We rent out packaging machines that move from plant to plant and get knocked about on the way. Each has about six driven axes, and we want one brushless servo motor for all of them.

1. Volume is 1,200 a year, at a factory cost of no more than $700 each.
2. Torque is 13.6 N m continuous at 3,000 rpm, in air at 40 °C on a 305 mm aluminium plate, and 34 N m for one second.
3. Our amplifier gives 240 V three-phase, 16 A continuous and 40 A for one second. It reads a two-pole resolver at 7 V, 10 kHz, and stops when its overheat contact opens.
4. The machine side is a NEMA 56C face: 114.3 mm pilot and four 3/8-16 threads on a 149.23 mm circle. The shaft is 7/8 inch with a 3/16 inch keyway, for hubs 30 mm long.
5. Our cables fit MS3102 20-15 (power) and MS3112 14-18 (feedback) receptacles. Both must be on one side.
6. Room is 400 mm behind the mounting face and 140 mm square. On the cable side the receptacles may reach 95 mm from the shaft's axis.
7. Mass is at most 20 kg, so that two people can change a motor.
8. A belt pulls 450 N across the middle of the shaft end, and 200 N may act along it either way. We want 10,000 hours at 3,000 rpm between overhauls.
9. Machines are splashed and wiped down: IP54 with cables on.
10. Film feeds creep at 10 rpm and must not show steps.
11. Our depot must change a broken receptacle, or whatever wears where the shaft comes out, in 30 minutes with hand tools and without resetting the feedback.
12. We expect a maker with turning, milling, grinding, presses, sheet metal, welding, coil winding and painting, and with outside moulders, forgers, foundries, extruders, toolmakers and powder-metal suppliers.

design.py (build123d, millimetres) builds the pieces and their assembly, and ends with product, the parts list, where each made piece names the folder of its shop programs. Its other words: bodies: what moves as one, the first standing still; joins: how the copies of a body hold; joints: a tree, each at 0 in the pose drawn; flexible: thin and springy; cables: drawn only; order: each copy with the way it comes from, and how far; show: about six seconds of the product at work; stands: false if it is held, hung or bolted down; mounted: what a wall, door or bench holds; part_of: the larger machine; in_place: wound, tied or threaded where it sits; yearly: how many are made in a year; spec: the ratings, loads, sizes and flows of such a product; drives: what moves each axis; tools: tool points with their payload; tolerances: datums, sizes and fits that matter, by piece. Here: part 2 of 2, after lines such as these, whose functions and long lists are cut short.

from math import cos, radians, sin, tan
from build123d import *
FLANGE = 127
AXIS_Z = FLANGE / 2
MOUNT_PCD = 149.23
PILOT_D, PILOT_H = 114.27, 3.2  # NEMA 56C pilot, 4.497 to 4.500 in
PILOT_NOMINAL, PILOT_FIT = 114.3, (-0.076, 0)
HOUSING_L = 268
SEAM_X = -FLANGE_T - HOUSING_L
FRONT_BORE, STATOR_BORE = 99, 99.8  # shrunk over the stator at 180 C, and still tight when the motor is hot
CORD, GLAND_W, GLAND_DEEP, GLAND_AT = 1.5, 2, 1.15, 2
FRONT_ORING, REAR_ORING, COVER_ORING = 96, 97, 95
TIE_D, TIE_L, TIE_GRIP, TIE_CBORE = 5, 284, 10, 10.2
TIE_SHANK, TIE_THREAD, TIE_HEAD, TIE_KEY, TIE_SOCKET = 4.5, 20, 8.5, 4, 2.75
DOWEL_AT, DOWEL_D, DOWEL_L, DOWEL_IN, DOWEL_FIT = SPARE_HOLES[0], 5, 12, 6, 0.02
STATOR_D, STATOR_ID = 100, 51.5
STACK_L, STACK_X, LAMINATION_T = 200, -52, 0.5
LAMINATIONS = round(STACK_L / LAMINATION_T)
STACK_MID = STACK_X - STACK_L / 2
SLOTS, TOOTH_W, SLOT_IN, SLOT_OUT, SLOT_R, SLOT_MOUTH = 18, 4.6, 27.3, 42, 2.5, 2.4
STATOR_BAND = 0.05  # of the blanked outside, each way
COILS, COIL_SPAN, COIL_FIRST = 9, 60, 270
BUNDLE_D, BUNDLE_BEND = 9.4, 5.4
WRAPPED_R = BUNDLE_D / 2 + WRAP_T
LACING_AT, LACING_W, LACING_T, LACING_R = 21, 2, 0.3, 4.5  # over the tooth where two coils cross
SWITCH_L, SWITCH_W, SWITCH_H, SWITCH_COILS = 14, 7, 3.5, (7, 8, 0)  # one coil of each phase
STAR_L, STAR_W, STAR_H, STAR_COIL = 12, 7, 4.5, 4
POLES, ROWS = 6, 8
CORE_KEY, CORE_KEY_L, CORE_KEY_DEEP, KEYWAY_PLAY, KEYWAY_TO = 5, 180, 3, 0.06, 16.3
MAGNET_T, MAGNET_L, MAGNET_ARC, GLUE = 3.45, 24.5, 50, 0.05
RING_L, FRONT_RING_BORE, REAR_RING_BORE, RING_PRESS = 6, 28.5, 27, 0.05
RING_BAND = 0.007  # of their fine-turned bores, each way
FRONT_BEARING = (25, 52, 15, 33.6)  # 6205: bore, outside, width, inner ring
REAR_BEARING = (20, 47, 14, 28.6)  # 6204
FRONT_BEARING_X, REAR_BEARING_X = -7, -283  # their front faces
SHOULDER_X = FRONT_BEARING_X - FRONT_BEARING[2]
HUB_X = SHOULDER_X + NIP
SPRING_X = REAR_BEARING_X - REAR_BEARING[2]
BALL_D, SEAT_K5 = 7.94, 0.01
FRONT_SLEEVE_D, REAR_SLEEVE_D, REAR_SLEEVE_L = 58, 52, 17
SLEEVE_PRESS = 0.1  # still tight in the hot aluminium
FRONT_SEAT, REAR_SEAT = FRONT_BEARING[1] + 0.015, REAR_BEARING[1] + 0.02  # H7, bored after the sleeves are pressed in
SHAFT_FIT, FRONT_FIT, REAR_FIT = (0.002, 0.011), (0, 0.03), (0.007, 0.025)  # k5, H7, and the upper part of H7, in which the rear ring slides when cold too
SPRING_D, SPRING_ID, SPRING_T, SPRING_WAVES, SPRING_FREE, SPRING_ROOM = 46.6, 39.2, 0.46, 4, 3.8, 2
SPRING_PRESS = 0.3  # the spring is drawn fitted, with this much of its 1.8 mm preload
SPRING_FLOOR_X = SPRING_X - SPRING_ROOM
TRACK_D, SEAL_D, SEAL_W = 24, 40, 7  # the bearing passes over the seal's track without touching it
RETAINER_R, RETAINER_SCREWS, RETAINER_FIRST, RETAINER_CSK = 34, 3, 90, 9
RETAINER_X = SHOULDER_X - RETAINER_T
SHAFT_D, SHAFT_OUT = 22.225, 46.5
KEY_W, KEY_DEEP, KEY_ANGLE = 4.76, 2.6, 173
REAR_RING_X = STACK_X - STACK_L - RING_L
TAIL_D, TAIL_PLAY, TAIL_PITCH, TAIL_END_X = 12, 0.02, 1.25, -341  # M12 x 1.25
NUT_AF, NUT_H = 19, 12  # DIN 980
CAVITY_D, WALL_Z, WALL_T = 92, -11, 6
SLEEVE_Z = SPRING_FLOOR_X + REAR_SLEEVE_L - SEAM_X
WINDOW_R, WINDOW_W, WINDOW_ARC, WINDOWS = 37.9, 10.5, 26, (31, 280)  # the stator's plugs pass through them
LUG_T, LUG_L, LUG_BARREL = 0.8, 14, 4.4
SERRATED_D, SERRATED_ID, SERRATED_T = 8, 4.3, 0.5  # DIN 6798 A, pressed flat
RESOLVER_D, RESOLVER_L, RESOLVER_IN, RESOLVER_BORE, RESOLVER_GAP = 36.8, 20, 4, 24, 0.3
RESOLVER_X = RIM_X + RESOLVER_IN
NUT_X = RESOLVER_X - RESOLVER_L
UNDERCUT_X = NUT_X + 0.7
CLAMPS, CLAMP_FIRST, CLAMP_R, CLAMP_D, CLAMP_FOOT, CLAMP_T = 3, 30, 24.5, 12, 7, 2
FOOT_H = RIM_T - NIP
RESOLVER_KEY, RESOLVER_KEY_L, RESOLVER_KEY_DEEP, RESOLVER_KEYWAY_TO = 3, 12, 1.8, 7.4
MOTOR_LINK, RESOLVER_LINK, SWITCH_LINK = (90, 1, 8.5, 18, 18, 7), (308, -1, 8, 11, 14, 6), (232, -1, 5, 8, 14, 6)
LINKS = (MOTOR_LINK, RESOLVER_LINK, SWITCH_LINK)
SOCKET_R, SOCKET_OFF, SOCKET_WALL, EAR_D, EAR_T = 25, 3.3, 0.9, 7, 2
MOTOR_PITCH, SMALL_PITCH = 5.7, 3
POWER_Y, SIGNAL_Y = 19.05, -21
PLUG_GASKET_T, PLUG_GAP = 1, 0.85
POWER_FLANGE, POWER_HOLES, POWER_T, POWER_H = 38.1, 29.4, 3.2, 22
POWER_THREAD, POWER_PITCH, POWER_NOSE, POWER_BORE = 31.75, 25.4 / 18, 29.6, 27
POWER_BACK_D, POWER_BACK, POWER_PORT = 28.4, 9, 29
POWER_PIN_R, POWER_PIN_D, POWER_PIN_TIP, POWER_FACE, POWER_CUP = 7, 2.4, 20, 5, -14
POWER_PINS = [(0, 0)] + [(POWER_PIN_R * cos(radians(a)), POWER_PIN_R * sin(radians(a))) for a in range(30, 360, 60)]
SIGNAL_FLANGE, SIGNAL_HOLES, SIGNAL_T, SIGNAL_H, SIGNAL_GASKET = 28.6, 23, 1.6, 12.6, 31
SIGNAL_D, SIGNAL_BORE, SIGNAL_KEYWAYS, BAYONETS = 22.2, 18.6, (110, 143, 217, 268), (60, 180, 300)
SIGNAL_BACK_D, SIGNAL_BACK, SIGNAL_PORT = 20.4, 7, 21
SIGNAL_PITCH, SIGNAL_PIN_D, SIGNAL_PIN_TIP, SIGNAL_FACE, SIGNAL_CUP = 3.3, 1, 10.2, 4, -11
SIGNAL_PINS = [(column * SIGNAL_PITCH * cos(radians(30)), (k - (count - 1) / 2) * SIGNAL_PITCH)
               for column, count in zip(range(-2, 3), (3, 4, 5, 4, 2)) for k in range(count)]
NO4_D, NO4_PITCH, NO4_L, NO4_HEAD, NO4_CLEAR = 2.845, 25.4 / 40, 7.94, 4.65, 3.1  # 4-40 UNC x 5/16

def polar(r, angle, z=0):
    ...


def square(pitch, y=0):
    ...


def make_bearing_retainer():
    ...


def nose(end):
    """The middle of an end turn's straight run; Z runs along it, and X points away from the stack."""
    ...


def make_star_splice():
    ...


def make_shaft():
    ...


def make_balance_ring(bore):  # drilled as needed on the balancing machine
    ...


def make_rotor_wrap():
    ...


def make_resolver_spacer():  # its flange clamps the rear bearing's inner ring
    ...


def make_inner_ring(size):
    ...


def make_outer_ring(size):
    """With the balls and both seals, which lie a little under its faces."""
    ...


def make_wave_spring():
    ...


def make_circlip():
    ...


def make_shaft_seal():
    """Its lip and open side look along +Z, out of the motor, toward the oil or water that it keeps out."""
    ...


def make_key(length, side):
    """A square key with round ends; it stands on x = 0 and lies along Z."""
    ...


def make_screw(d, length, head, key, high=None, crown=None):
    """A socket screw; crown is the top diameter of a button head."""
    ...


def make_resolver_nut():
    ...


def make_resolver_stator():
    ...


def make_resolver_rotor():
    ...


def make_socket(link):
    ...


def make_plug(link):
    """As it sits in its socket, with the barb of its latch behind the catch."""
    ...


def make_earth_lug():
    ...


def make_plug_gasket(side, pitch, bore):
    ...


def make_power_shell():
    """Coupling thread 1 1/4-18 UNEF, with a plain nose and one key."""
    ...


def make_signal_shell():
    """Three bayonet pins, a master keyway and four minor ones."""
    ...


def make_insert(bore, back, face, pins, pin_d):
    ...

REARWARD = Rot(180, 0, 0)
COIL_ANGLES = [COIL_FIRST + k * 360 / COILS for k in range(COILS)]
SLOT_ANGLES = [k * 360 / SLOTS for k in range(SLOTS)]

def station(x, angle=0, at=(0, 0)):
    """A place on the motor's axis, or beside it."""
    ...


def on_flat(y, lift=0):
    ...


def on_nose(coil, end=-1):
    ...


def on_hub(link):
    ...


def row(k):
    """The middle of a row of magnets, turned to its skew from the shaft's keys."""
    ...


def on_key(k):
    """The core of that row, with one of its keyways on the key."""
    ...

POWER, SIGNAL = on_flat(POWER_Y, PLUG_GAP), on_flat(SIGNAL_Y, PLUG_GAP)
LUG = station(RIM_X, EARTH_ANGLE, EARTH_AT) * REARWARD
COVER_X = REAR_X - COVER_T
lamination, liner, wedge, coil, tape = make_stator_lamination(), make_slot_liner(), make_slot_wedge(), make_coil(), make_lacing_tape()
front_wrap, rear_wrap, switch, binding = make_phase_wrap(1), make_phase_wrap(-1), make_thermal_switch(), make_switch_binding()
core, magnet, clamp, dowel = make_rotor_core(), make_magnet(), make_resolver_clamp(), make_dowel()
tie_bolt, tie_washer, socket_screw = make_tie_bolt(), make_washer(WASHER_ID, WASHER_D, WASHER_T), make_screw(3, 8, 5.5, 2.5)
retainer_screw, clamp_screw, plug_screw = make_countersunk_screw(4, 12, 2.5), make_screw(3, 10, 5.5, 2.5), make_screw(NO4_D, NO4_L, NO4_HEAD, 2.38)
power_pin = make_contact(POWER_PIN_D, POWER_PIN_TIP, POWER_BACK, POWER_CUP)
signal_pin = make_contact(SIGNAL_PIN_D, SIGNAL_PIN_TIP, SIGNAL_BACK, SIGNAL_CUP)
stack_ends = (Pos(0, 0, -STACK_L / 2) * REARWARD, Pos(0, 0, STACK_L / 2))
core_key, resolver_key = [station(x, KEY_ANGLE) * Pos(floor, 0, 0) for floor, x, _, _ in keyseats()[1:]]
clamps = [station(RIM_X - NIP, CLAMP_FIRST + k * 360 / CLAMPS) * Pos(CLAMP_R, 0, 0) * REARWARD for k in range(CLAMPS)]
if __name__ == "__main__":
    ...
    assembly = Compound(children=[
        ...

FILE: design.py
        station(SHOULDER_X) * make_outer_ring(FRONT_BEARING),  # Front bearing outer-1
        station(SHOULDER_X) * make_inner_ring(FRONT_BEARING),  # Front bearing inner-1
        station(SPRING_X) * make_outer_ring(REAR_BEARING),  # Rear bearing outer-1
        station(SPRING_X) * make_inner_ring(REAR_BEARING),  # Rear bearing inner-1
        station(SHOULDER_X) * REARWARD * make_bearing_retainer(),  # Bearing retainer-1
        *[station(RETAINER_X, RETAINER_FIRST + k * 360 / RETAINER_SCREWS) * Pos(RETAINER_R, 0, 0) * REARWARD * retainer_screw for k in range(RETAINER_SCREWS)],  # Retainer screw
        station(SPRING_FLOOR_X - SPRING_PRESS / 2) * make_wave_spring(),  # Wave spring-1
        station(PILOT_H - SEAL_W) * make_shaft_seal(),  # Shaft seal-1
        *[station(STACK_X - (k + 1) * LAMINATION_T) * lamination for k in range(LAMINATIONS)],  # Stator lamination
        *[station(STACK_MID, a) * liner for a in SLOT_ANGLES],  # Slot liner
        *[station(STACK_MID, a) * wedge for a in SLOT_ANGLES],  # Slot wedge
        *[station(STACK_MID, a) * coil for a in COIL_ANGLES],  # Stator coil
        *[station(STACK_MID, a) * rear_wrap for a in COIL_ANGLES],  # Rear phase wrap
        *[station(STACK_MID, a) * front_wrap for a in COIL_ANGLES],  # Front phase wrap
        *[station(STACK_MID, a + LACING_AT) * end * tape for end in stack_ends for a in COIL_ANGLES],  # Lacing tape
        *[on_nose(k) * switch for k in SWITCH_COILS],  # Thermal switch
        *[on_nose(k) * binding for k in SWITCH_COILS],  # Switch binding
        on_nose(STAR_COIL) * make_star_splice(),  # Star splice-1
        station(0, KEY_ANGLE) * make_shaft(),  # Shaft-1
        core_key * make_key(CORE_KEY_L, CORE_KEY),  # Core key-1
        resolver_key * make_key(RESOLVER_KEY_L, RESOLVER_KEY),  # Resolver key-1
        station(FRONT_BEARING_X) * make_circlip(),  # Circlip-1
        station(STACK_X) * make_balance_ring(FRONT_RING_BORE),  # Balance ring-1
        station(REAR_RING_X) * make_balance_ring(REAR_RING_BORE),  # Rear balance ring-1
        *[on_key(k) * core for k in range(ROWS)],  # Rotor core
        *[row(k) * Rot(0, 0, pole * 360 / POLES - MAGNET_ARC / 2) * magnet for k in range(ROWS) for pole in range(POLES)],  # Rotor magnet
        station(STACK_MID) * make_rotor_wrap(),  # Rotor wrap-1
        station(RESOLVER_X) * make_resolver_spacer(),  # Resolver spacer-1
        station(NUT_X, KEY_ANGLE) * make_resolver_rotor(),  # Resolver rotor-1
        station(NUT_X) * REARWARD * make_resolver_nut(),  # Resolver nut-1
        station(NUT_X) * make_resolver_stator(),  # Resolver stator-1
        *[place * clamp for place in clamps],  # Resolver clamp
        *[place * Pos(0, 0, FOOT_H + CLAMP_T) * clamp_screw for place in clamps],  # Clamp screw
        on_hub(MOTOR_LINK) * make_socket(MOTOR_LINK),  # Motor socket-1
        on_hub(MOTOR_LINK) * make_plug(MOTOR_LINK),  # Motor plug-1
        on_hub(RESOLVER_LINK) * make_socket(RESOLVER_LINK),  # Resolver socket-1
        on_hub(RESOLVER_LINK) * make_plug(RESOLVER_LINK),  # Resolver plug-1
        on_hub(SWITCH_LINK) * make_socket(SWITCH_LINK),  # Switch socket-1
        on_hub(SWITCH_LINK) * make_plug(SWITCH_LINK),  # Switch plug-1
        *[on_hub(link) * Pos(0, 0, EAR_T) * socket_screw for link in LINKS],  # Socket screw
        LUG * make_earth_lug(),  # Earth lug-1
        LUG * Pos(0, 0, LUG_T + SERRATED_T) * make_screw(4, 8, 7, 3),  # Earth screw-1
        on_flat(POWER_Y, (PLUG_GAP - PLUG_GASKET_T) / 2) * make_plug_gasket(POWER_FLANGE, POWER_HOLES, POWER_PORT),  # Power gasket-1
        POWER * make_power_shell(),  # Power receptacle-1
        POWER * make_insert(POWER_BORE, POWER_BACK, POWER_FACE, POWER_PINS, POWER_PIN_D),  # Power insert-1
        *[POWER * Pos(*at) * power_pin for at in POWER_PINS],  # Power pin
        on_flat(SIGNAL_Y, (PLUG_GAP - PLUG_GASKET_T) / 2) * make_plug_gasket(SIGNAL_GASKET, SIGNAL_HOLES, SIGNAL_PORT),  # Feedback gasket-1
        SIGNAL * make_signal_shell(),  # Feedback receptacle-1
        SIGNAL * make_insert(SIGNAL_BORE, SIGNAL_BACK, SIGNAL_FACE, SIGNAL_PINS, SIGNAL_PIN_D),  # Feedback insert-1
        *[SIGNAL * Pos(*at) * signal_pin for at in SIGNAL_PINS],  # Feedback pin
        *[POWER * Pos(*at, POWER_T) * plug_screw for at in square(POWER_HOLES)],  # Receptacle screw
        *[SIGNAL * Pos(*at, SIGNAL_T) * plug_screw for at in square(SIGNAL_HOLES)],  # Receptacle screw
    ])

# ---------------------------------------------------------------- wiring

PHASE_WIRE, LINK_WIRE, SIGNAL_WIRE = 2.5, 2, 1  # 2.5 mm2 FEP, 200 C; the coil's own strands in a sleeve; 0.14 mm2 FEP
LINK_X = STACK_X - STACK_L - 30
OVERPASS_R, OVERPASS_X = 43, LINK_X - 3  # where the W lead crosses the star splice
WALL_X = SEAM_X + WALL_Z - WALL_T / 2
# U, V, W: colour, first coil, lean of its lead, place and slant in the window, pin, radius of its links, place in the star splice
PHASES = (("brown", 2, 0.9, -11, -0.2, 4, 37.5, -5), ("black", 3, -0.5, -2, -0.5, 3, 40.5, 5), ("blue", 4, -0.2, 7, -0.42, 2, 34.5, 0))
COIL_TAIL = 9.5  # from the middle of the end turn
EARTH_PIN, RESOLVER_PINS, SWITCH_PINS = 1, (8, 4, 1, 7, 3, 0), (17, 15)
EARTH_WAY = ((41.5, 24, -28), (42, 55, -24), (41, 90, -23.5), (39, 122, -25))  # radius, angle, z from the seam
RESOLVER_COLOURS = ("white", "orange", "red", "black", "yellow", "blue")  # excitation, cosine, sine
RESOLVER_EXIT, SWITCH_LANE = 338, 33


def heading(place, way):
    return ((place * Pos(way)).position - place.position).normalized()


def via(place, point, way):
    """A point on a wire and its heading, given in a piece's coordinates."""
    return ["frame", [round(v, 2) for v in (place * Pos(point)).position], [round(v, 3) for v in heading(place, way)]]


def wire(d, colour, *points):
    return {"d": d, "finish": f"{colour} plastic", "through": list(points)}


def coil_end(coil, side, way):
    """Where a coil's start (side 1) or finish (side -1) leaves the rear end turn, between two laps of its wrap."""
    tail = nose(-1) * Pos(BUNDLE_D / 2, 0, side * COIL_TAIL)
    return via(station(STACK_MID, COIL_ANGLES[coil]), tail.position, way)


def coil_link(coil, lane, sweep, end):
    """A sleeved link from a coil's finish, behind the rear end turns and backward through that angle."""
    first, last = COIL_ANGLES[coil] - 35, COIL_ANGLES[coil] - sweep + 35
    count = round((first - last) / 25)
    run = [via(station(LINK_X, first + (last - first) * k / max(count, 1)), (lane, 0, 0), (0, -1, 0)) for k in range(count + 1)] if sweep > 70 else []
    return wire(LINK_WIRE, "#efe6c8", coil_end(coil, -1, (0.3, -1, -1)), *run, end)


def through_wall(angle, lean=0):
    return via(station(WALL_X, angle), (WINDOW_R, 0, 0), (0, lean, -1))


def cup(plug, pins, k, depth):
    return via(plug, (*pins[k], depth), (0, 0, 1))


def round_hub(r, angle, z, way):
    return via(station(SEAM_X + z, angle), (r, 0, 0), way)


def poles(link, across, up):
    """Where a lead enters the plug, and where its pigtail leaves the socket."""
    _, way, thick, high, long, deep = link
    return [via(on_hub(link), (SOCKET_OFF + thick / 2 + across, way * y, high / 2 + up), (0, -way, 0)) for y in (long / 2 + deep, -long / 2)]


def switch_end(coil, side, way):
    """A switch's leads pass beside the coil's start and finish."""
    return via(on_nose(coil), (WRAPPED_R + SWITCH_H / 2, side * 2.6, side * SWITCH_L / 2), way)


def motor_wires():
    wires = []
    for k, (colour, first, lean, place, slant, pin, lane, entry) in enumerate(PHASES):
        over = [via(station(OVERPASS_X, COIL_ANGLES[first] - 9), (OVERPASS_R, 0, 0), (-0.1, -1, -0.3))] if first == STAR_COIL else []
        plug, socket = poles(MOTOR_LINK, 0, (1 - k) * MOTOR_PITCH)
        wires.append(wire(PHASE_WIRE, colour, coil_end(first, 1, (0, lean, -1)), *over, through_wall(WINDOWS[0] + place, slant), plug))
        wires.append(wire(PHASE_WIRE, colour, socket, cup(POWER, POWER_PINS, pin, POWER_CUP)))
        second, third = (first - 3) % COILS, (first - 6) % COILS
        for coil, following in ((first, second), (second, third)):
            wires.append(coil_link(coil, lane, 120, coil_end(following, 1, (0, -1, 1))))
        star = via(on_nose(STAR_COIL), (WRAPPED_R + STAR_H, 0, entry), (-0.7, 0, -1))
        wires.append(coil_link(third, lane, (third - STAR_COIL) * 360 / COILS, star))
    # the earth goes half way round the hub: three times as long as the phases' pigtails, it is the last to take a pull
    run = [round_hub(*point, (0.3 * (k == 0), 1, 0.3 * (k == 0))) for k, point in enumerate(EARTH_WAY)]
    wires.append(wire(PHASE_WIRE, "green", via(LUG, (LUG_L, 0, LUG_BARREL / 2), (1, 0, 0)), *run, cup(POWER, POWER_PINS, EARTH_PIN, POWER_CUP)))
    return wires


def resolver_wires():
    """They leave the resolver's side, away from the nut, and their plug holds them there."""
    wires = []
    for k, (colour, pin) in enumerate(zip(RESOLVER_COLOURS, RESOLVER_PINS)):
        across, up = k // 3 - 0.5, k % 3 - 1
        plug, socket = poles(RESOLVER_LINK, across * SMALL_PITCH, up * SMALL_PITCH)
        start = via(station(NUT_X + 3 - 1.3 * up, RESOLVER_EXIT + 6 * across), (RESOLVER_D / 2, 0, 0), (1, 0, 0))
        wires.append(wire(SIGNAL_WIRE, colour, start, round_hub(31 + 2 * across, RESOLVER_EXIT + 10 + 3 * across, -42 - 1.8 * up, (1, 0, 0.8)), plug))
        run = [round_hub(39.5 + 2 * across, angle, z - 1.5 * up, (0, -1, 0)) for angle, z in ((268, -43), (236, -43))]
        wires.append(wire(SIGNAL_WIRE, colour, socket, *run, cup(SIGNAL, SIGNAL_PINS, pin, SIGNAL_CUP)))
    return wires


def switch_wires():
    """The three switches lie in series."""
    wires = [wire(SIGNAL_WIRE, "grey", switch_end(a, 1, (0, 0.5, 1)), switch_end(b, -1, (0, 0.5, 1))) for a, b in zip(SWITCH_COILS, SWITCH_COILS[1:])]
    first, last = SWITCH_COILS[0], SWITCH_COILS[-1]
    run = [via(station(LINK_X - 3, COIL_ANGLES[first] + a), (SWITCH_LANE, 0, 0), (0, 1, 0)) for a in (10, 40, 70)]
    for side, pin, way in zip((1, -1), SWITCH_PINS, ([switch_end(last, 1, (1, -0.5, 0.5))], [switch_end(first, -1, (1, 0, 0)), *run])):
        plug, socket = poles(SWITCH_LINK, 0, side * SMALL_PITCH / 2)
        wires.append(wire(SIGNAL_WIRE, "grey", *way, through_wall(WINDOWS[1] - 2 + 3 * side), plug))
        wires.append(wire(SIGNAL_WIRE, "grey", socket, cup(SIGNAL, SIGNAL_PINS, pin, SIGNAL_CUP)))
    return wires


def copies(piece, count, first=1):
    return [f"{piece}-{k}" for k in range(first, first + count)]


def thread(d, pitch, start, end, male=True):
    return [{"male": male, "d": d, "pitch": round(pitch, 3), "from": [0, 0, start], "to": [0, 0, end]}]


def bands(*faces):
    """The tolerances of a piece's round faces: diameter, place along its axis, and band of each."""
    return {"features": [{"at": [0, round(d / 2, 3), round(z, 3)], "size": size} for d, z, size in faces]}


def limits(drawn, z, nominal, fit):
    """A round face whose limits count from a standard's nominal size."""
    return drawn, z, [round(nominal + limit - drawn, 3) for limit in fit]


def put(names, way, travel):
    return {"put": names if isinstance(names, list) else [names], "from": [round(v, 4) for v in way], "travel": travel}


def coil_in(slot):
    """The coil that has a side in that slot."""
    return next(k for k, a in enumerate(COIL_ANGLES) if (SLOT_ANGLES[slot] - a + COIL_SPAN / 2) % 360 in (0, COIL_SPAN))


def plug_in(name, link):
    """From the open rear, and then along the hub into its socket."""
    out = heading(on_hub(link), (0, link[1], 0)) * (link[-1] + 1)
    return {"put": [name], "path": [[round(v, 2) for v in out], [-35, 0, 0]]}


FRONT, REAR, SIDE = (1, 0, 0), (-1, 0, 0), (0, -1, 0)
STACK, LINERS, WEDGES = copies("Stator lamination", LAMINATIONS), copies("Slot liner", SLOTS), copies("Slot wedge", SLOTS)
WINDING, TAPES = copies("Stator coil", COILS), copies("Lacing tape", 2 * COILS)
WRAPS = [*copies("Rear phase wrap", COILS), *copies("Front phase wrap", COILS)]
SWITCHES, BINDINGS = copies("Thermal switch", len(SWITCH_COILS)), copies("Switch binding", len(SWITCH_COILS))
RINGS = ["Balance ring-1", "Rear balance ring-1"]
KEY_SIDE = heading(station(0, KEY_ANGLE), (1, 0, 0))
CORES, MAGNETS = copies("Rotor core", ROWS), copies("Rotor magnet", ROWS * POLES)
POWER_PLUG = ["Power receptacle-1", "Power insert-1", *copies("Power pin", len(POWER_PINS))]
SIGNAL_PLUG = ["Feedback receptacle-1", "Feedback insert-1", *copies("Feedback pin", len(SIGNAL_PINS))]
POWER_NAME = "MS3102R20-15P power receptacle with silicone insert, 7 pins, 500 V 23 A"
SIGNAL_NAME = "MS3112E14-18P bayonet receptacle with silicone insert, 18 pins, 7.5 A"
RESOLVER_NAME = "frameless brushless resolver, size 15, two-pole, 7 V 10 kHz"
MOTOR_RATING, SMALL_RATING = "5.7 mm pitch, 600 V 23 A, 180 C, UL 94 V0", "3 mm pitch, 250 V 5 A, 180 C, UL 94 V0"
BLACK, OLIVE = "#232325 paint", "#6b6b50 paint"

product = {
    "name": "Brushless servo motor, 4-inch frame, 13.6 N m",
    "yearly": 1200,
    "pieces": {
        "Front flange": {"folder": "front_flange", "material": "aluminium A356", "finish": BLACK},
        "Housing": {"folder": "housing", "material": "aluminium 6063-T6", "finish": BLACK},
        "Rear housing": {"folder": "rear_housing", "material": "aluminium A356", "finish": BLACK},
        "Rear cover": {"folder": "rear_cover", "material": "aluminium 5052-H32", "finish": BLACK},
        "Front sleeve": {"folder": "front_sleeve", "material": "structural steel S355", "finish": "steel"},
        "Rear sleeve": {"folder": "rear_sleeve", "material": "structural steel S355", "finish": "steel"},
        "Bearing retainer": {"folder": "bearing_retainer", "material": "structural steel S355", "finish": "zinc steel"},
        "Tie bolt": {"folder": "tie_bolt", "material": "bolt steel 23MnB4", "finish": "zinc steel", "threads": thread(TIE_D, 0.8, TIE_THREAD - TIE_L, -TIE_L)},
        "Resolver clamp": {"folder": "resolver_clamp", "material": "stainless steel 303", "finish": "stainless steel"},
        "Resolver spacer": {"folder": "resolver_spacer", "material": "stainless steel 303", "finish": "stainless steel"},
        "Stator lamination": {"folder": "stator_lamination", "material": "electrical steel M400-50A", "finish": "steel"},
        "Slot liner": {"folder": "slot_liner", "material": "aramid paper", "finish": "#efe6c8 card", "flexible": True},  # calendered, 220 C
        "Slot wedge": {"folder": "slot_wedge", "material": "aramid paper", "finish": "#efe6c8 card", "flexible": True},
        "Shaft": {"folder": "shaft", "material": "steel C45", "finish": "steel", "threads": thread(TAIL_D, TAIL_PITCH, UNDERCUT_X, TAIL_END_X)},
        "Rotor core": {"folder": "rotor_core", "material": "sintered steel", "finish": "steel"},
        "Balance ring": {"folder": "balance_ring", "material": "brass C360", "finish": "brass"},
        "Rear balance ring": {"folder": "rear_balance_ring", "material": "brass C360", "finish": "brass"},
        # of coils, wraps and lacing only the wire and the tape are bought; the maker winds them
        "Stator coil": {"bought": "enamelled copper winding wire 0.95 mm, class H, 240 V 16 A: 17 turns of 4 strands", "material": "copper", "finish": "copper", "grams": 228},
        "Rear phase wrap": {"bought": "aramid insulating tape 0.13 x 12 mm, class H, half-lapped", "material": "fabric", "finish": "#efe6c8 fabric", "grams": 0.4},
        "Front phase wrap": {"bought": "aramid insulating tape 0.13 x 12 mm, class H, half-lapped", "material": "fabric", "finish": "#efe6c8 fabric", "grams": 0.4},
        "Lacing tape": {"bought": "braided glass lacing tape 2 mm, class H", "material": "fabric", "finish": "white fabric", "grams": 0.1},
        "Thermal switch": {"bought": "bimetal thermal switch 155 C, normally closed, 250 V 2.5 A, sleeved", "finish": "white plastic", "grams": 2},
        "Switch binding": {"bought": "woven glass tape 8 mm, class H", "material": "fabric", "finish": "white fabric", "grams": 0.1},
        "Star splice": {"bought": "insulated crimp terminal for three wires, 30 A, class H", "material": "copper", "finish": "yellow plastic", "grams": 2},
        "Rotor magnet": {"bought": f"NdFeB N35UH arc magnet R24.7 x R21.25 x {MAGNET_L}, {MAGNET_ARC} degrees, nickel-plated", "material": "neodymium", "finish": "nickel", "grams": 13},  # half of them are magnetised outward and half inward
        "Rotor wrap": {"bought": "epoxy glass banding tape, wound and cured", "material": "glass fibre", "finish": "#c9c08a plastic", "grams": 18},
        "Core key": {"bought": f"parallel key DIN 6885 A {CORE_KEY} x {CORE_KEY} x {CORE_KEY_L}", "material": "steel", "finish": "steel", "grams": 35},
        "Resolver key": {"bought": f"parallel key DIN 6885 A {RESOLVER_KEY} x {RESOLVER_KEY} x {RESOLVER_KEY_L}", "material": "steel", "finish": "steel", "grams": 0.8},
        # both bearings are sealed with FKM lips, and have C3 play, rings stabilised for 150 C and grease for 160 C
        "Front bearing outer": {"bought": "BEARING 6205", "grams": 92},
        "Front bearing inner": {"bought": "BEARING 6205", "grams": 36},
        "Rear bearing outer": {"bought": "BEARING 6204", "grams": 77},
        "Rear bearing inner": {"bought": "BEARING 6204", "grams": 29},
        "Wave spring": {"bought": f"wave spring for a 47 mm bearing, {SPRING_FREE} mm free, 130 N at {SPRING_ROOM} mm", "material": "spring steel", "finish": "blackened steel", "grams": 1.8, "flexible": True},
        "Circlip": {"bought": "circlip DIN 471 25 x 1.2", "material": "spring steel", "finish": "blackened steel", "grams": 2, "flexible": True},
        "Shaft seal": {"bought": f"radial shaft seal DIN 3760 A {TRACK_D} x {SEAL_D} x {SEAL_W}", "material": "rubber FKM", "finish": "black rubber", "grams": 9},
        "Front O-ring": {"bought": f"ORING {FRONT_ORING}x{CORD}", "material": "rubber FKM"},
        "Rear O-ring": {"bought": f"ORING {REAR_ORING}x{CORD}", "material": "rubber FKM"},
        "Cover O-ring": {"bought": f"ORING {COVER_ORING}x{CORD}", "material": "rubber FKM"},
        "Tie washer": {"bought": "ISO7089 M5"},
        "Dowel": {"bought": f"ISO2338 {DOWEL_D}x{DOWEL_L}"},
        "Serrated washer": {"bought": "serrated lock washer DIN 6798 A M4", "material": "spring steel", "finish": "blackened steel", "grams": 0.1},  # bites through paint, to earth the cover
        "Window sleeving": {"bought": "silicone-coated glass sleeving 20 mm, 9 long", "material": "fabric", "finish": "white fabric", "grams": 0.3},
        "Retainer screw": {"bought": "ISO10642 M4x12"},  # with a locking patch, 0.8 N m
        "Cover screw": {"bought": "ISO7380 M4x10", "finish": "blackened steel"},
        "Clamp screw": {"bought": "ISO4762 M3x10"},  # with a locking patch, 0.6 N m
        "Socket screw": {"bought": "ISO4762 M3x8"},  # with a locking patch, 0.4 N m
        "Motor socket": {"bought": f"keyed 3-pole connector socket with foot, {MOTOR_RATING}", "material": "PPS-GF40", "finish": "black plastic", "grams": 5},
        "Motor plug": {"bought": f"keyed 3-pole connector plug with latch, {MOTOR_RATING}", "material": "PPS-GF40", "finish": "#d8c9a3 plastic", "grams": 4},
        "Resolver socket": {"bought": f"keyed 6-pole connector socket with foot, {SMALL_RATING}", "material": "PPS-GF40", "finish": "black plastic", "grams": 2},
        "Resolver plug": {"bought": f"keyed 6-pole connector plug with latch, {SMALL_RATING}", "material": "PPS-GF40", "finish": "#d8c9a3 plastic", "grams": 1.5},
        "Switch socket": {"bought": f"keyed 2-pole connector socket with foot, {SMALL_RATING}", "material": "PPS-GF40", "finish": "black plastic", "grams": 1},
        "Switch plug": {"bought": f"keyed 2-pole connector plug with latch, {SMALL_RATING}", "material": "PPS-GF40", "finish": "#d8c9a3 plastic", "grams": 0.6},
        "Earth screw": {"bought": "ISO4762 M4x8"},
        "Earth lug": {"bought": "ring terminal M4 for 2.5 mm2, earth", "material": "copper", "finish": "tin", "grams": 1},
        "Resolver nut": {"bought": "all-metal lock nut DIN 980 V M12 x 1.25", "material": "steel", "finish": "zinc steel", "grams": 17, "threads": thread(TAIL_D, TAIL_PITCH, 0, NUT_H, False)},
        "Resolver stator": {"bought": RESOLVER_NAME, "material": "steel", "finish": "stainless steel", "grams": 70},
        "Resolver rotor": {"bought": RESOLVER_NAME, "material": "steel", "finish": "steel", "grams": 38},
        "Power receptacle": {"bought": POWER_NAME, "material": "aluminium", "finish": "#85836c paint", "grams": 18},
        "Power insert": {"bought": POWER_NAME, "material": "rubber VMQ", "finish": "black rubber", "grams": 11},
        "Power pin": {"bought": POWER_NAME, "material": "brass", "finish": "#c9bd98 metal", "grams": 1.4},
        "Feedback receptacle": {"bought": SIGNAL_NAME, "material": "aluminium", "finish": OLIVE, "grams": 7},
        "Feedback insert": {"bought": SIGNAL_NAME, "material": "rubber VMQ", "finish": "black rubber", "grams": 4},
        "Feedback pin": {"bought": SIGNAL_NAME, "material": "brass", "finish": "gold", "grams": 0.15},
        "Power gasket": {"bought": "receptacle flange gasket, shell size 20", "material": "rubber FKM", "finish": "black rubber", "grams": 1},
        "Feedback gasket": {"bought": "receptacle flange gasket, shell size 14", "material": "rubber FKM", "finish": "black rubber", "grams": 0.8},
        "Receptacle screw": {"bought": "socket cap screw 4-40 UNC x 5/16 with locking patch", "material": "steel", "finish": "blackened steel", "grams": 0.7, "threads": thread(NO4_D, NO4_PITCH, 0, -NO4_L)},
    },
    "bodies": {
        "frame": ["Front flange-1"],
        "rotor": ["Shaft-1", "Core key-1", "Resolver key-1", "Circlip-1", "Front bearing inner-1", "Rear bearing inner-1", *RINGS, *CORES, *MAGNETS,
                  "Rotor wrap-1", "Resolver spacer-1", "Resolver rotor-1", "Resolver nut-1"],
    },

    "joins": [
        ["Front sleeve-1", "Front flange-1", "press"],
        ["Rear sleeve-1", "Rear housing-1", "press"],
        ["Shaft seal-1", "Front flange-1", "press"],
        ["Dowel-1", "Front flange-1", "press"],
        ["Dowel-2", "Rear housing-1", "press"],
        *[[name, "Rear housing-1", "glue"] for name in copies("Window sleeving", len(WINDOWS))],
        # the strip comes coated with a baking varnish, which bonds the stack
        *[[a, b, "glue"] for a, b in zip(STACK[1:], STACK)],
        *[[name, "Housing-1", "press"] for name in STACK],  # a shrink fit
        *[[name, STACK[0], "glue"] for name in LINERS],
        *[[name, WINDING[coil_in(k)], "glue"] for names in (LINERS, WEDGES) for k, name in enumerate(names)],
        *[[name, WINDING[k % COILS], "tie"] for k, name in enumerate(WRAPS)],
        *[[name, WRAPS[k - k % COILS + (k + step) % COILS], "glue"] for k, name in enumerate(TAPES) for step in (0, 1)],
        *[[name, WRAPS[k], "glue"] for names in (SWITCHES, BINDINGS) for name, k in zip(names, SWITCH_COILS)],
        ["Star splice-1", WRAPS[STAR_COIL], "glue"],
        *[[name, "Shaft-1", "press"] for name in ("Front bearing inner-1", "Rear bearing inner-1", "Core key-1", "Resolver key-1", *RINGS)],
        *[[name, "Shaft-1", "glue"] for name in CORES],  # the key carries the torque; a retaining compound for 200 C takes up its play
        *[[name, CORES[k // POLES], "glue"] for k, name in enumerate(MAGNETS)],
        *[["Rotor wrap-1", name, "glue"] for name in (*RINGS, *MAGNETS)],
        *[[f"{name} plug-1", f"{name} socket-1", "snap"] for name in ("Motor", "Resolver", "Switch")],
    ],
    # Aluminium and brass grow away from the steel inside them: these press fits are held about their drawn sizes, so that the slackest still grips when hot.
    # The bearing seats hold their ISO 286 fits, pilot and shaft extension the limits of NEMA MG 1.
    "tolerances": {
        "Housing": bands((STATOR_BORE, HOUSING_L / 2, "JS6")),
        "Stator lamination": bands((STATOR_D, LAMINATION_T / 2, [-STATOR_BAND, STATOR_BAND])),
        "Front flange": bands((FRONT_SLEEVE_D, (FRONT_BEARING_X + HUB_X) / 2, "JS6"), limits(PILOT_D, PILOT_H / 2, PILOT_NOMINAL, PILOT_FIT)),
        "Front sleeve": bands((FRONT_SLEEVE_D + SLEEVE_PRESS, (FRONT_BEARING_X - HUB_X) / 2, "js7"),
                              limits(FRONT_SEAT, (FRONT_BEARING_X - HUB_X) / 2, FRONT_BEARING[1], FRONT_FIT)),
        "Rear housing": bands((REAR_SLEEVE_D, SLEEVE_Z - REAR_SLEEVE_L / 2, "JS6")),
        "Rear sleeve": bands((REAR_SLEEVE_D + SLEEVE_PRESS, REAR_SLEEVE_L / 2, "js7"), limits(REAR_SEAT, REAR_SLEEVE_L / 2, REAR_BEARING[1], REAR_FIT)),
        "Balance ring": bands((FRONT_RING_BORE, RING_L / 2, [-RING_BAND, RING_BAND])),
        "Rear balance ring": bands((REAR_RING_BORE, RING_L / 2, [-RING_BAND, RING_BAND])),
        "Shaft": bands((FRONT_RING_BORE + RING_PRESS, STACK_X + RING_L / 2, "js6"), (REAR_RING_BORE + RING_PRESS, REAR_RING_X + RING_L / 2, "js6"), (SHAFT_D, SHAFT_OUT / 2, "h6"),
                       *[limits(bore + SEAT_K5, x - width / 2, bore, SHAFT_FIT) for (bore, _, width, _), x in ((FRONT_BEARING, FRONT_BEARING_X), (REAR_BEARING, REAR_BEARING_X))]),
    },
    "joints": [{"name": "shaft", "type": "hinge", "on": "frame", "moves": "rotor", "at": [0, 0, AXIS_Z], "axis": [1, 0, 0]}],
    "drives": [{"joint": "shaft", "by": ["Stator coil-1", "Rotor magnet-1"], "rated": 13.6, "peak": 34, "speed": 18000, "brake": False}],
    "tools": [{"on": "Shaft-1", "at": [SHAFT_OUT / 2, 0, AXIS_Z], "payload_kg": 45}],
    # Supply, from the amplifier in its cabinet, which also holds fuses, current limit, overheat trip and emergency stop:
    #   motor: 240 V three-phase PWM off a 340 V bus, 16 A rated, 40 A for a second; three pins of the power receptacle, 2.5 mm2 through the
    #          motor plug to U, V and W, three coils in series to each phase, joined at the star splice; 0.85 N m/A
    #   earth: a fourth pin, 2.5 mm2 unbroken to the lug on its own screw
    #   resolver: 7 V 10 kHz, 50 mA, from the amplifier's oscillator; sine and cosine to its converter; six pins of the feedback receptacle,
    #          through the resolver plug. Its zero (sine nil, cosine at its positive peak) is where direct current from U to V holds the rotor
    #   thermal switches: 24 V, 10 mA, to the amplifier's overheat input; two pins of the feedback receptacle, through the switch plug
    "cables": [*motor_wires(), *resolver_wires(), *switch_wires()],
    "order": [
        {"group": "stator", "steps": [
            {"put": [STACK[0]]},
            *[put(name, REAR, 2) for name in STACK[1:]],
            put(LINERS, REAR, 210),
            put(WEDGES, REAR, 210),  # the inserter drives coils and wedges in with one stroke, before the end turns are formed
            {"put": WINDING, "in_place": "wound"},  # wound on a former and drawn into the slots
            *[{"put": [name], "in_place": "wound"} for name in WRAPS],
            *[put(name, heading(on_nose(k), (1, 0, 0)), 15) for name, k in zip(SWITCHES, SWITCH_COILS)],
            {"put": [*BINDINGS, *TAPES], "in_place": "tied"},
            put("Star splice-1", heading(on_nose(STAR_COIL), (1, 0, 0)), 15)]},
        {"group": "rotor", "steps": [
            {"put": ["Shaft-1"]},
            put("Balance ring-1", REAR, 300),
            put("Core key-1", KEY_SIDE, 10),
            *[put(name, REAR, 295) for name in (*CORES, "Rear balance ring-1")],
            *[put(name, heading(row(k // POLES), polar(1, k % POLES * 360 / POLES)), 15) for k, name in enumerate(MAGNETS)],  # a north pole over the key
            {"put": ["Rotor wrap-1"], "in_place": "wound"},
            put(["Rear bearing inner-1", "Rear bearing outer-1"], REAR, 60),
            put("Resolver spacer-1", REAR, 50),
            put("Resolver key-1", KEY_SIDE, 10)]},
        {"group": "front end", "steps": [
            {"put": ["Front flange-1"]},
            put("Front sleeve-1", REAR, 20),  # then bored in place, true to the pilot
            put("Dowel-1", REAR, 20),
            put("Front O-ring-1", REAR, 15),
            put(["Front bearing inner-1", "Front bearing outer-1"], REAR, 20),
            put("Bearing retainer-1", REAR, 10),
            put(copies("Retainer screw", RETAINER_SCREWS), REAR, 15),
            put("@rotor", REAR, 80),  # pressed in while a tube through the seal's bore backs the inner ring
            {"put": ["Circlip-1"], "in_place": "opened"}]},
        {"group": "rear end", "steps": [
            {"put": ["Rear housing-1"]},
            put("Rear sleeve-1", FRONT, 30),  # then bored in place, true to the spigot
            put("Dowel-2", FRONT, 20),
            put("Rear O-ring-1", FRONT, 15),
            put(copies("Window sleeving", len(WINDOWS)), FRONT, 25),
            put("Wave spring-1", FRONT, 30)]},  # stuck to its seat with grease
        {"put": ["@stator"]},  # varnished and baked; a fixture clocks it by a notch
        put("Housing-1", FRONT, 260),  # heated, and lowered onto its shoulder over the fixture's pin in the dowel's passage
        put("@front end", FRONT, 330),
        put("@rear end", REAR, 70),  # the stator's two plugs are first passed through their windows
        put(copies("Tie washer", 4), REAR, 55),
        put(copies("Tie bolt", 4), REAR, 345),  # crosswise, to 3 N m, with thread locker
        put(["Resolver rotor-1", "Resolver stator-1"], REAR, 40),
        put("Resolver nut-1", REAR, 20),
        put(copies("Resolver clamp", CLAMPS), REAR, 35),
        put(copies("Clamp screw", CLAMPS), REAR, 40),  # left slack until the resolver is phased
        put(["Power gasket-1", "Feedback gasket-1"], SIDE, 10),
        # each receptacle comes from the bench with its pigtails soldered on; sockets and earth lug go ahead of it through the port
        put(POWER_PLUG, SIDE, 25),
        put(SIGNAL_PLUG, SIDE, 25),
        put(copies("Receptacle screw", 8), SIDE, 30),
        put("Earth lug-1", REAR, 35),
        put("Serrated washer-5", REAR, 35),
        put("Earth screw-1", REAR, 40),
        put(["Motor socket-1", "Resolver socket-1", "Switch socket-1"], REAR, 35),
        put(copies("Socket screw", len(LINKS)), REAR, 40),
        plug_in("Motor plug-1", MOTOR_LINK),
        plug_in("Resolver plug-1", RESOLVER_LINK),
        plug_in("Switch plug-1", SWITCH_LINK),
        # Phasing: 5 A of direct current from U to V holds the rotor. The keys bring the resolver near its zero; its stator
        # is turned the last few degrees, to within 0.3, and the clamp screws are tightened.
        put("Cover O-ring-1", REAR, 10),
        put("Rear cover-1", REAR, 10),
        put(copies("Serrated washer", 4), REAR, 5),
        put(copies("Cover screw", 4), REAR, 15),
        put("Shaft seal-1", FRONT, 55),
    ],
    "show": [{"move": {"shaft": 90}, "seconds": 0.7}, {"move": {"shaft": 180}, "seconds": 0.7}, {"move": {"shaft": 360}, "seconds": 0.9},
             {"move": {"shaft": 1440}, "seconds": 2, "steady": True}, {"move": {"shaft": 0}, "seconds": 2}],
    "stands": False,
    "mounted": ["Front flange-1"],
    "part_of": "packaging machine",
    "spec": {
        "size": [SHAFT_OUT - COVER_X + SERRATED_T + 2.2, None, FLANGE],
        "grams": 18000,
        "volts": 240,
        "mates": [["Front flange-1", f"PCD {MOUNT_PCD}"]],
        "loads": [{"joint": "shaft", "newton_metres": 34},
                  {"on": "Shaft-1", "newtons": 450, "way": [0, 0, -1], "at": [SHAFT_OUT / 2, 0, AXIS_Z]},
                  {"on": "Shaft-1", "newtons": 200, "way": [-1, 0, 0], "at": [SHAFT_OUT, 0, AXIS_Z]}],
    },
}
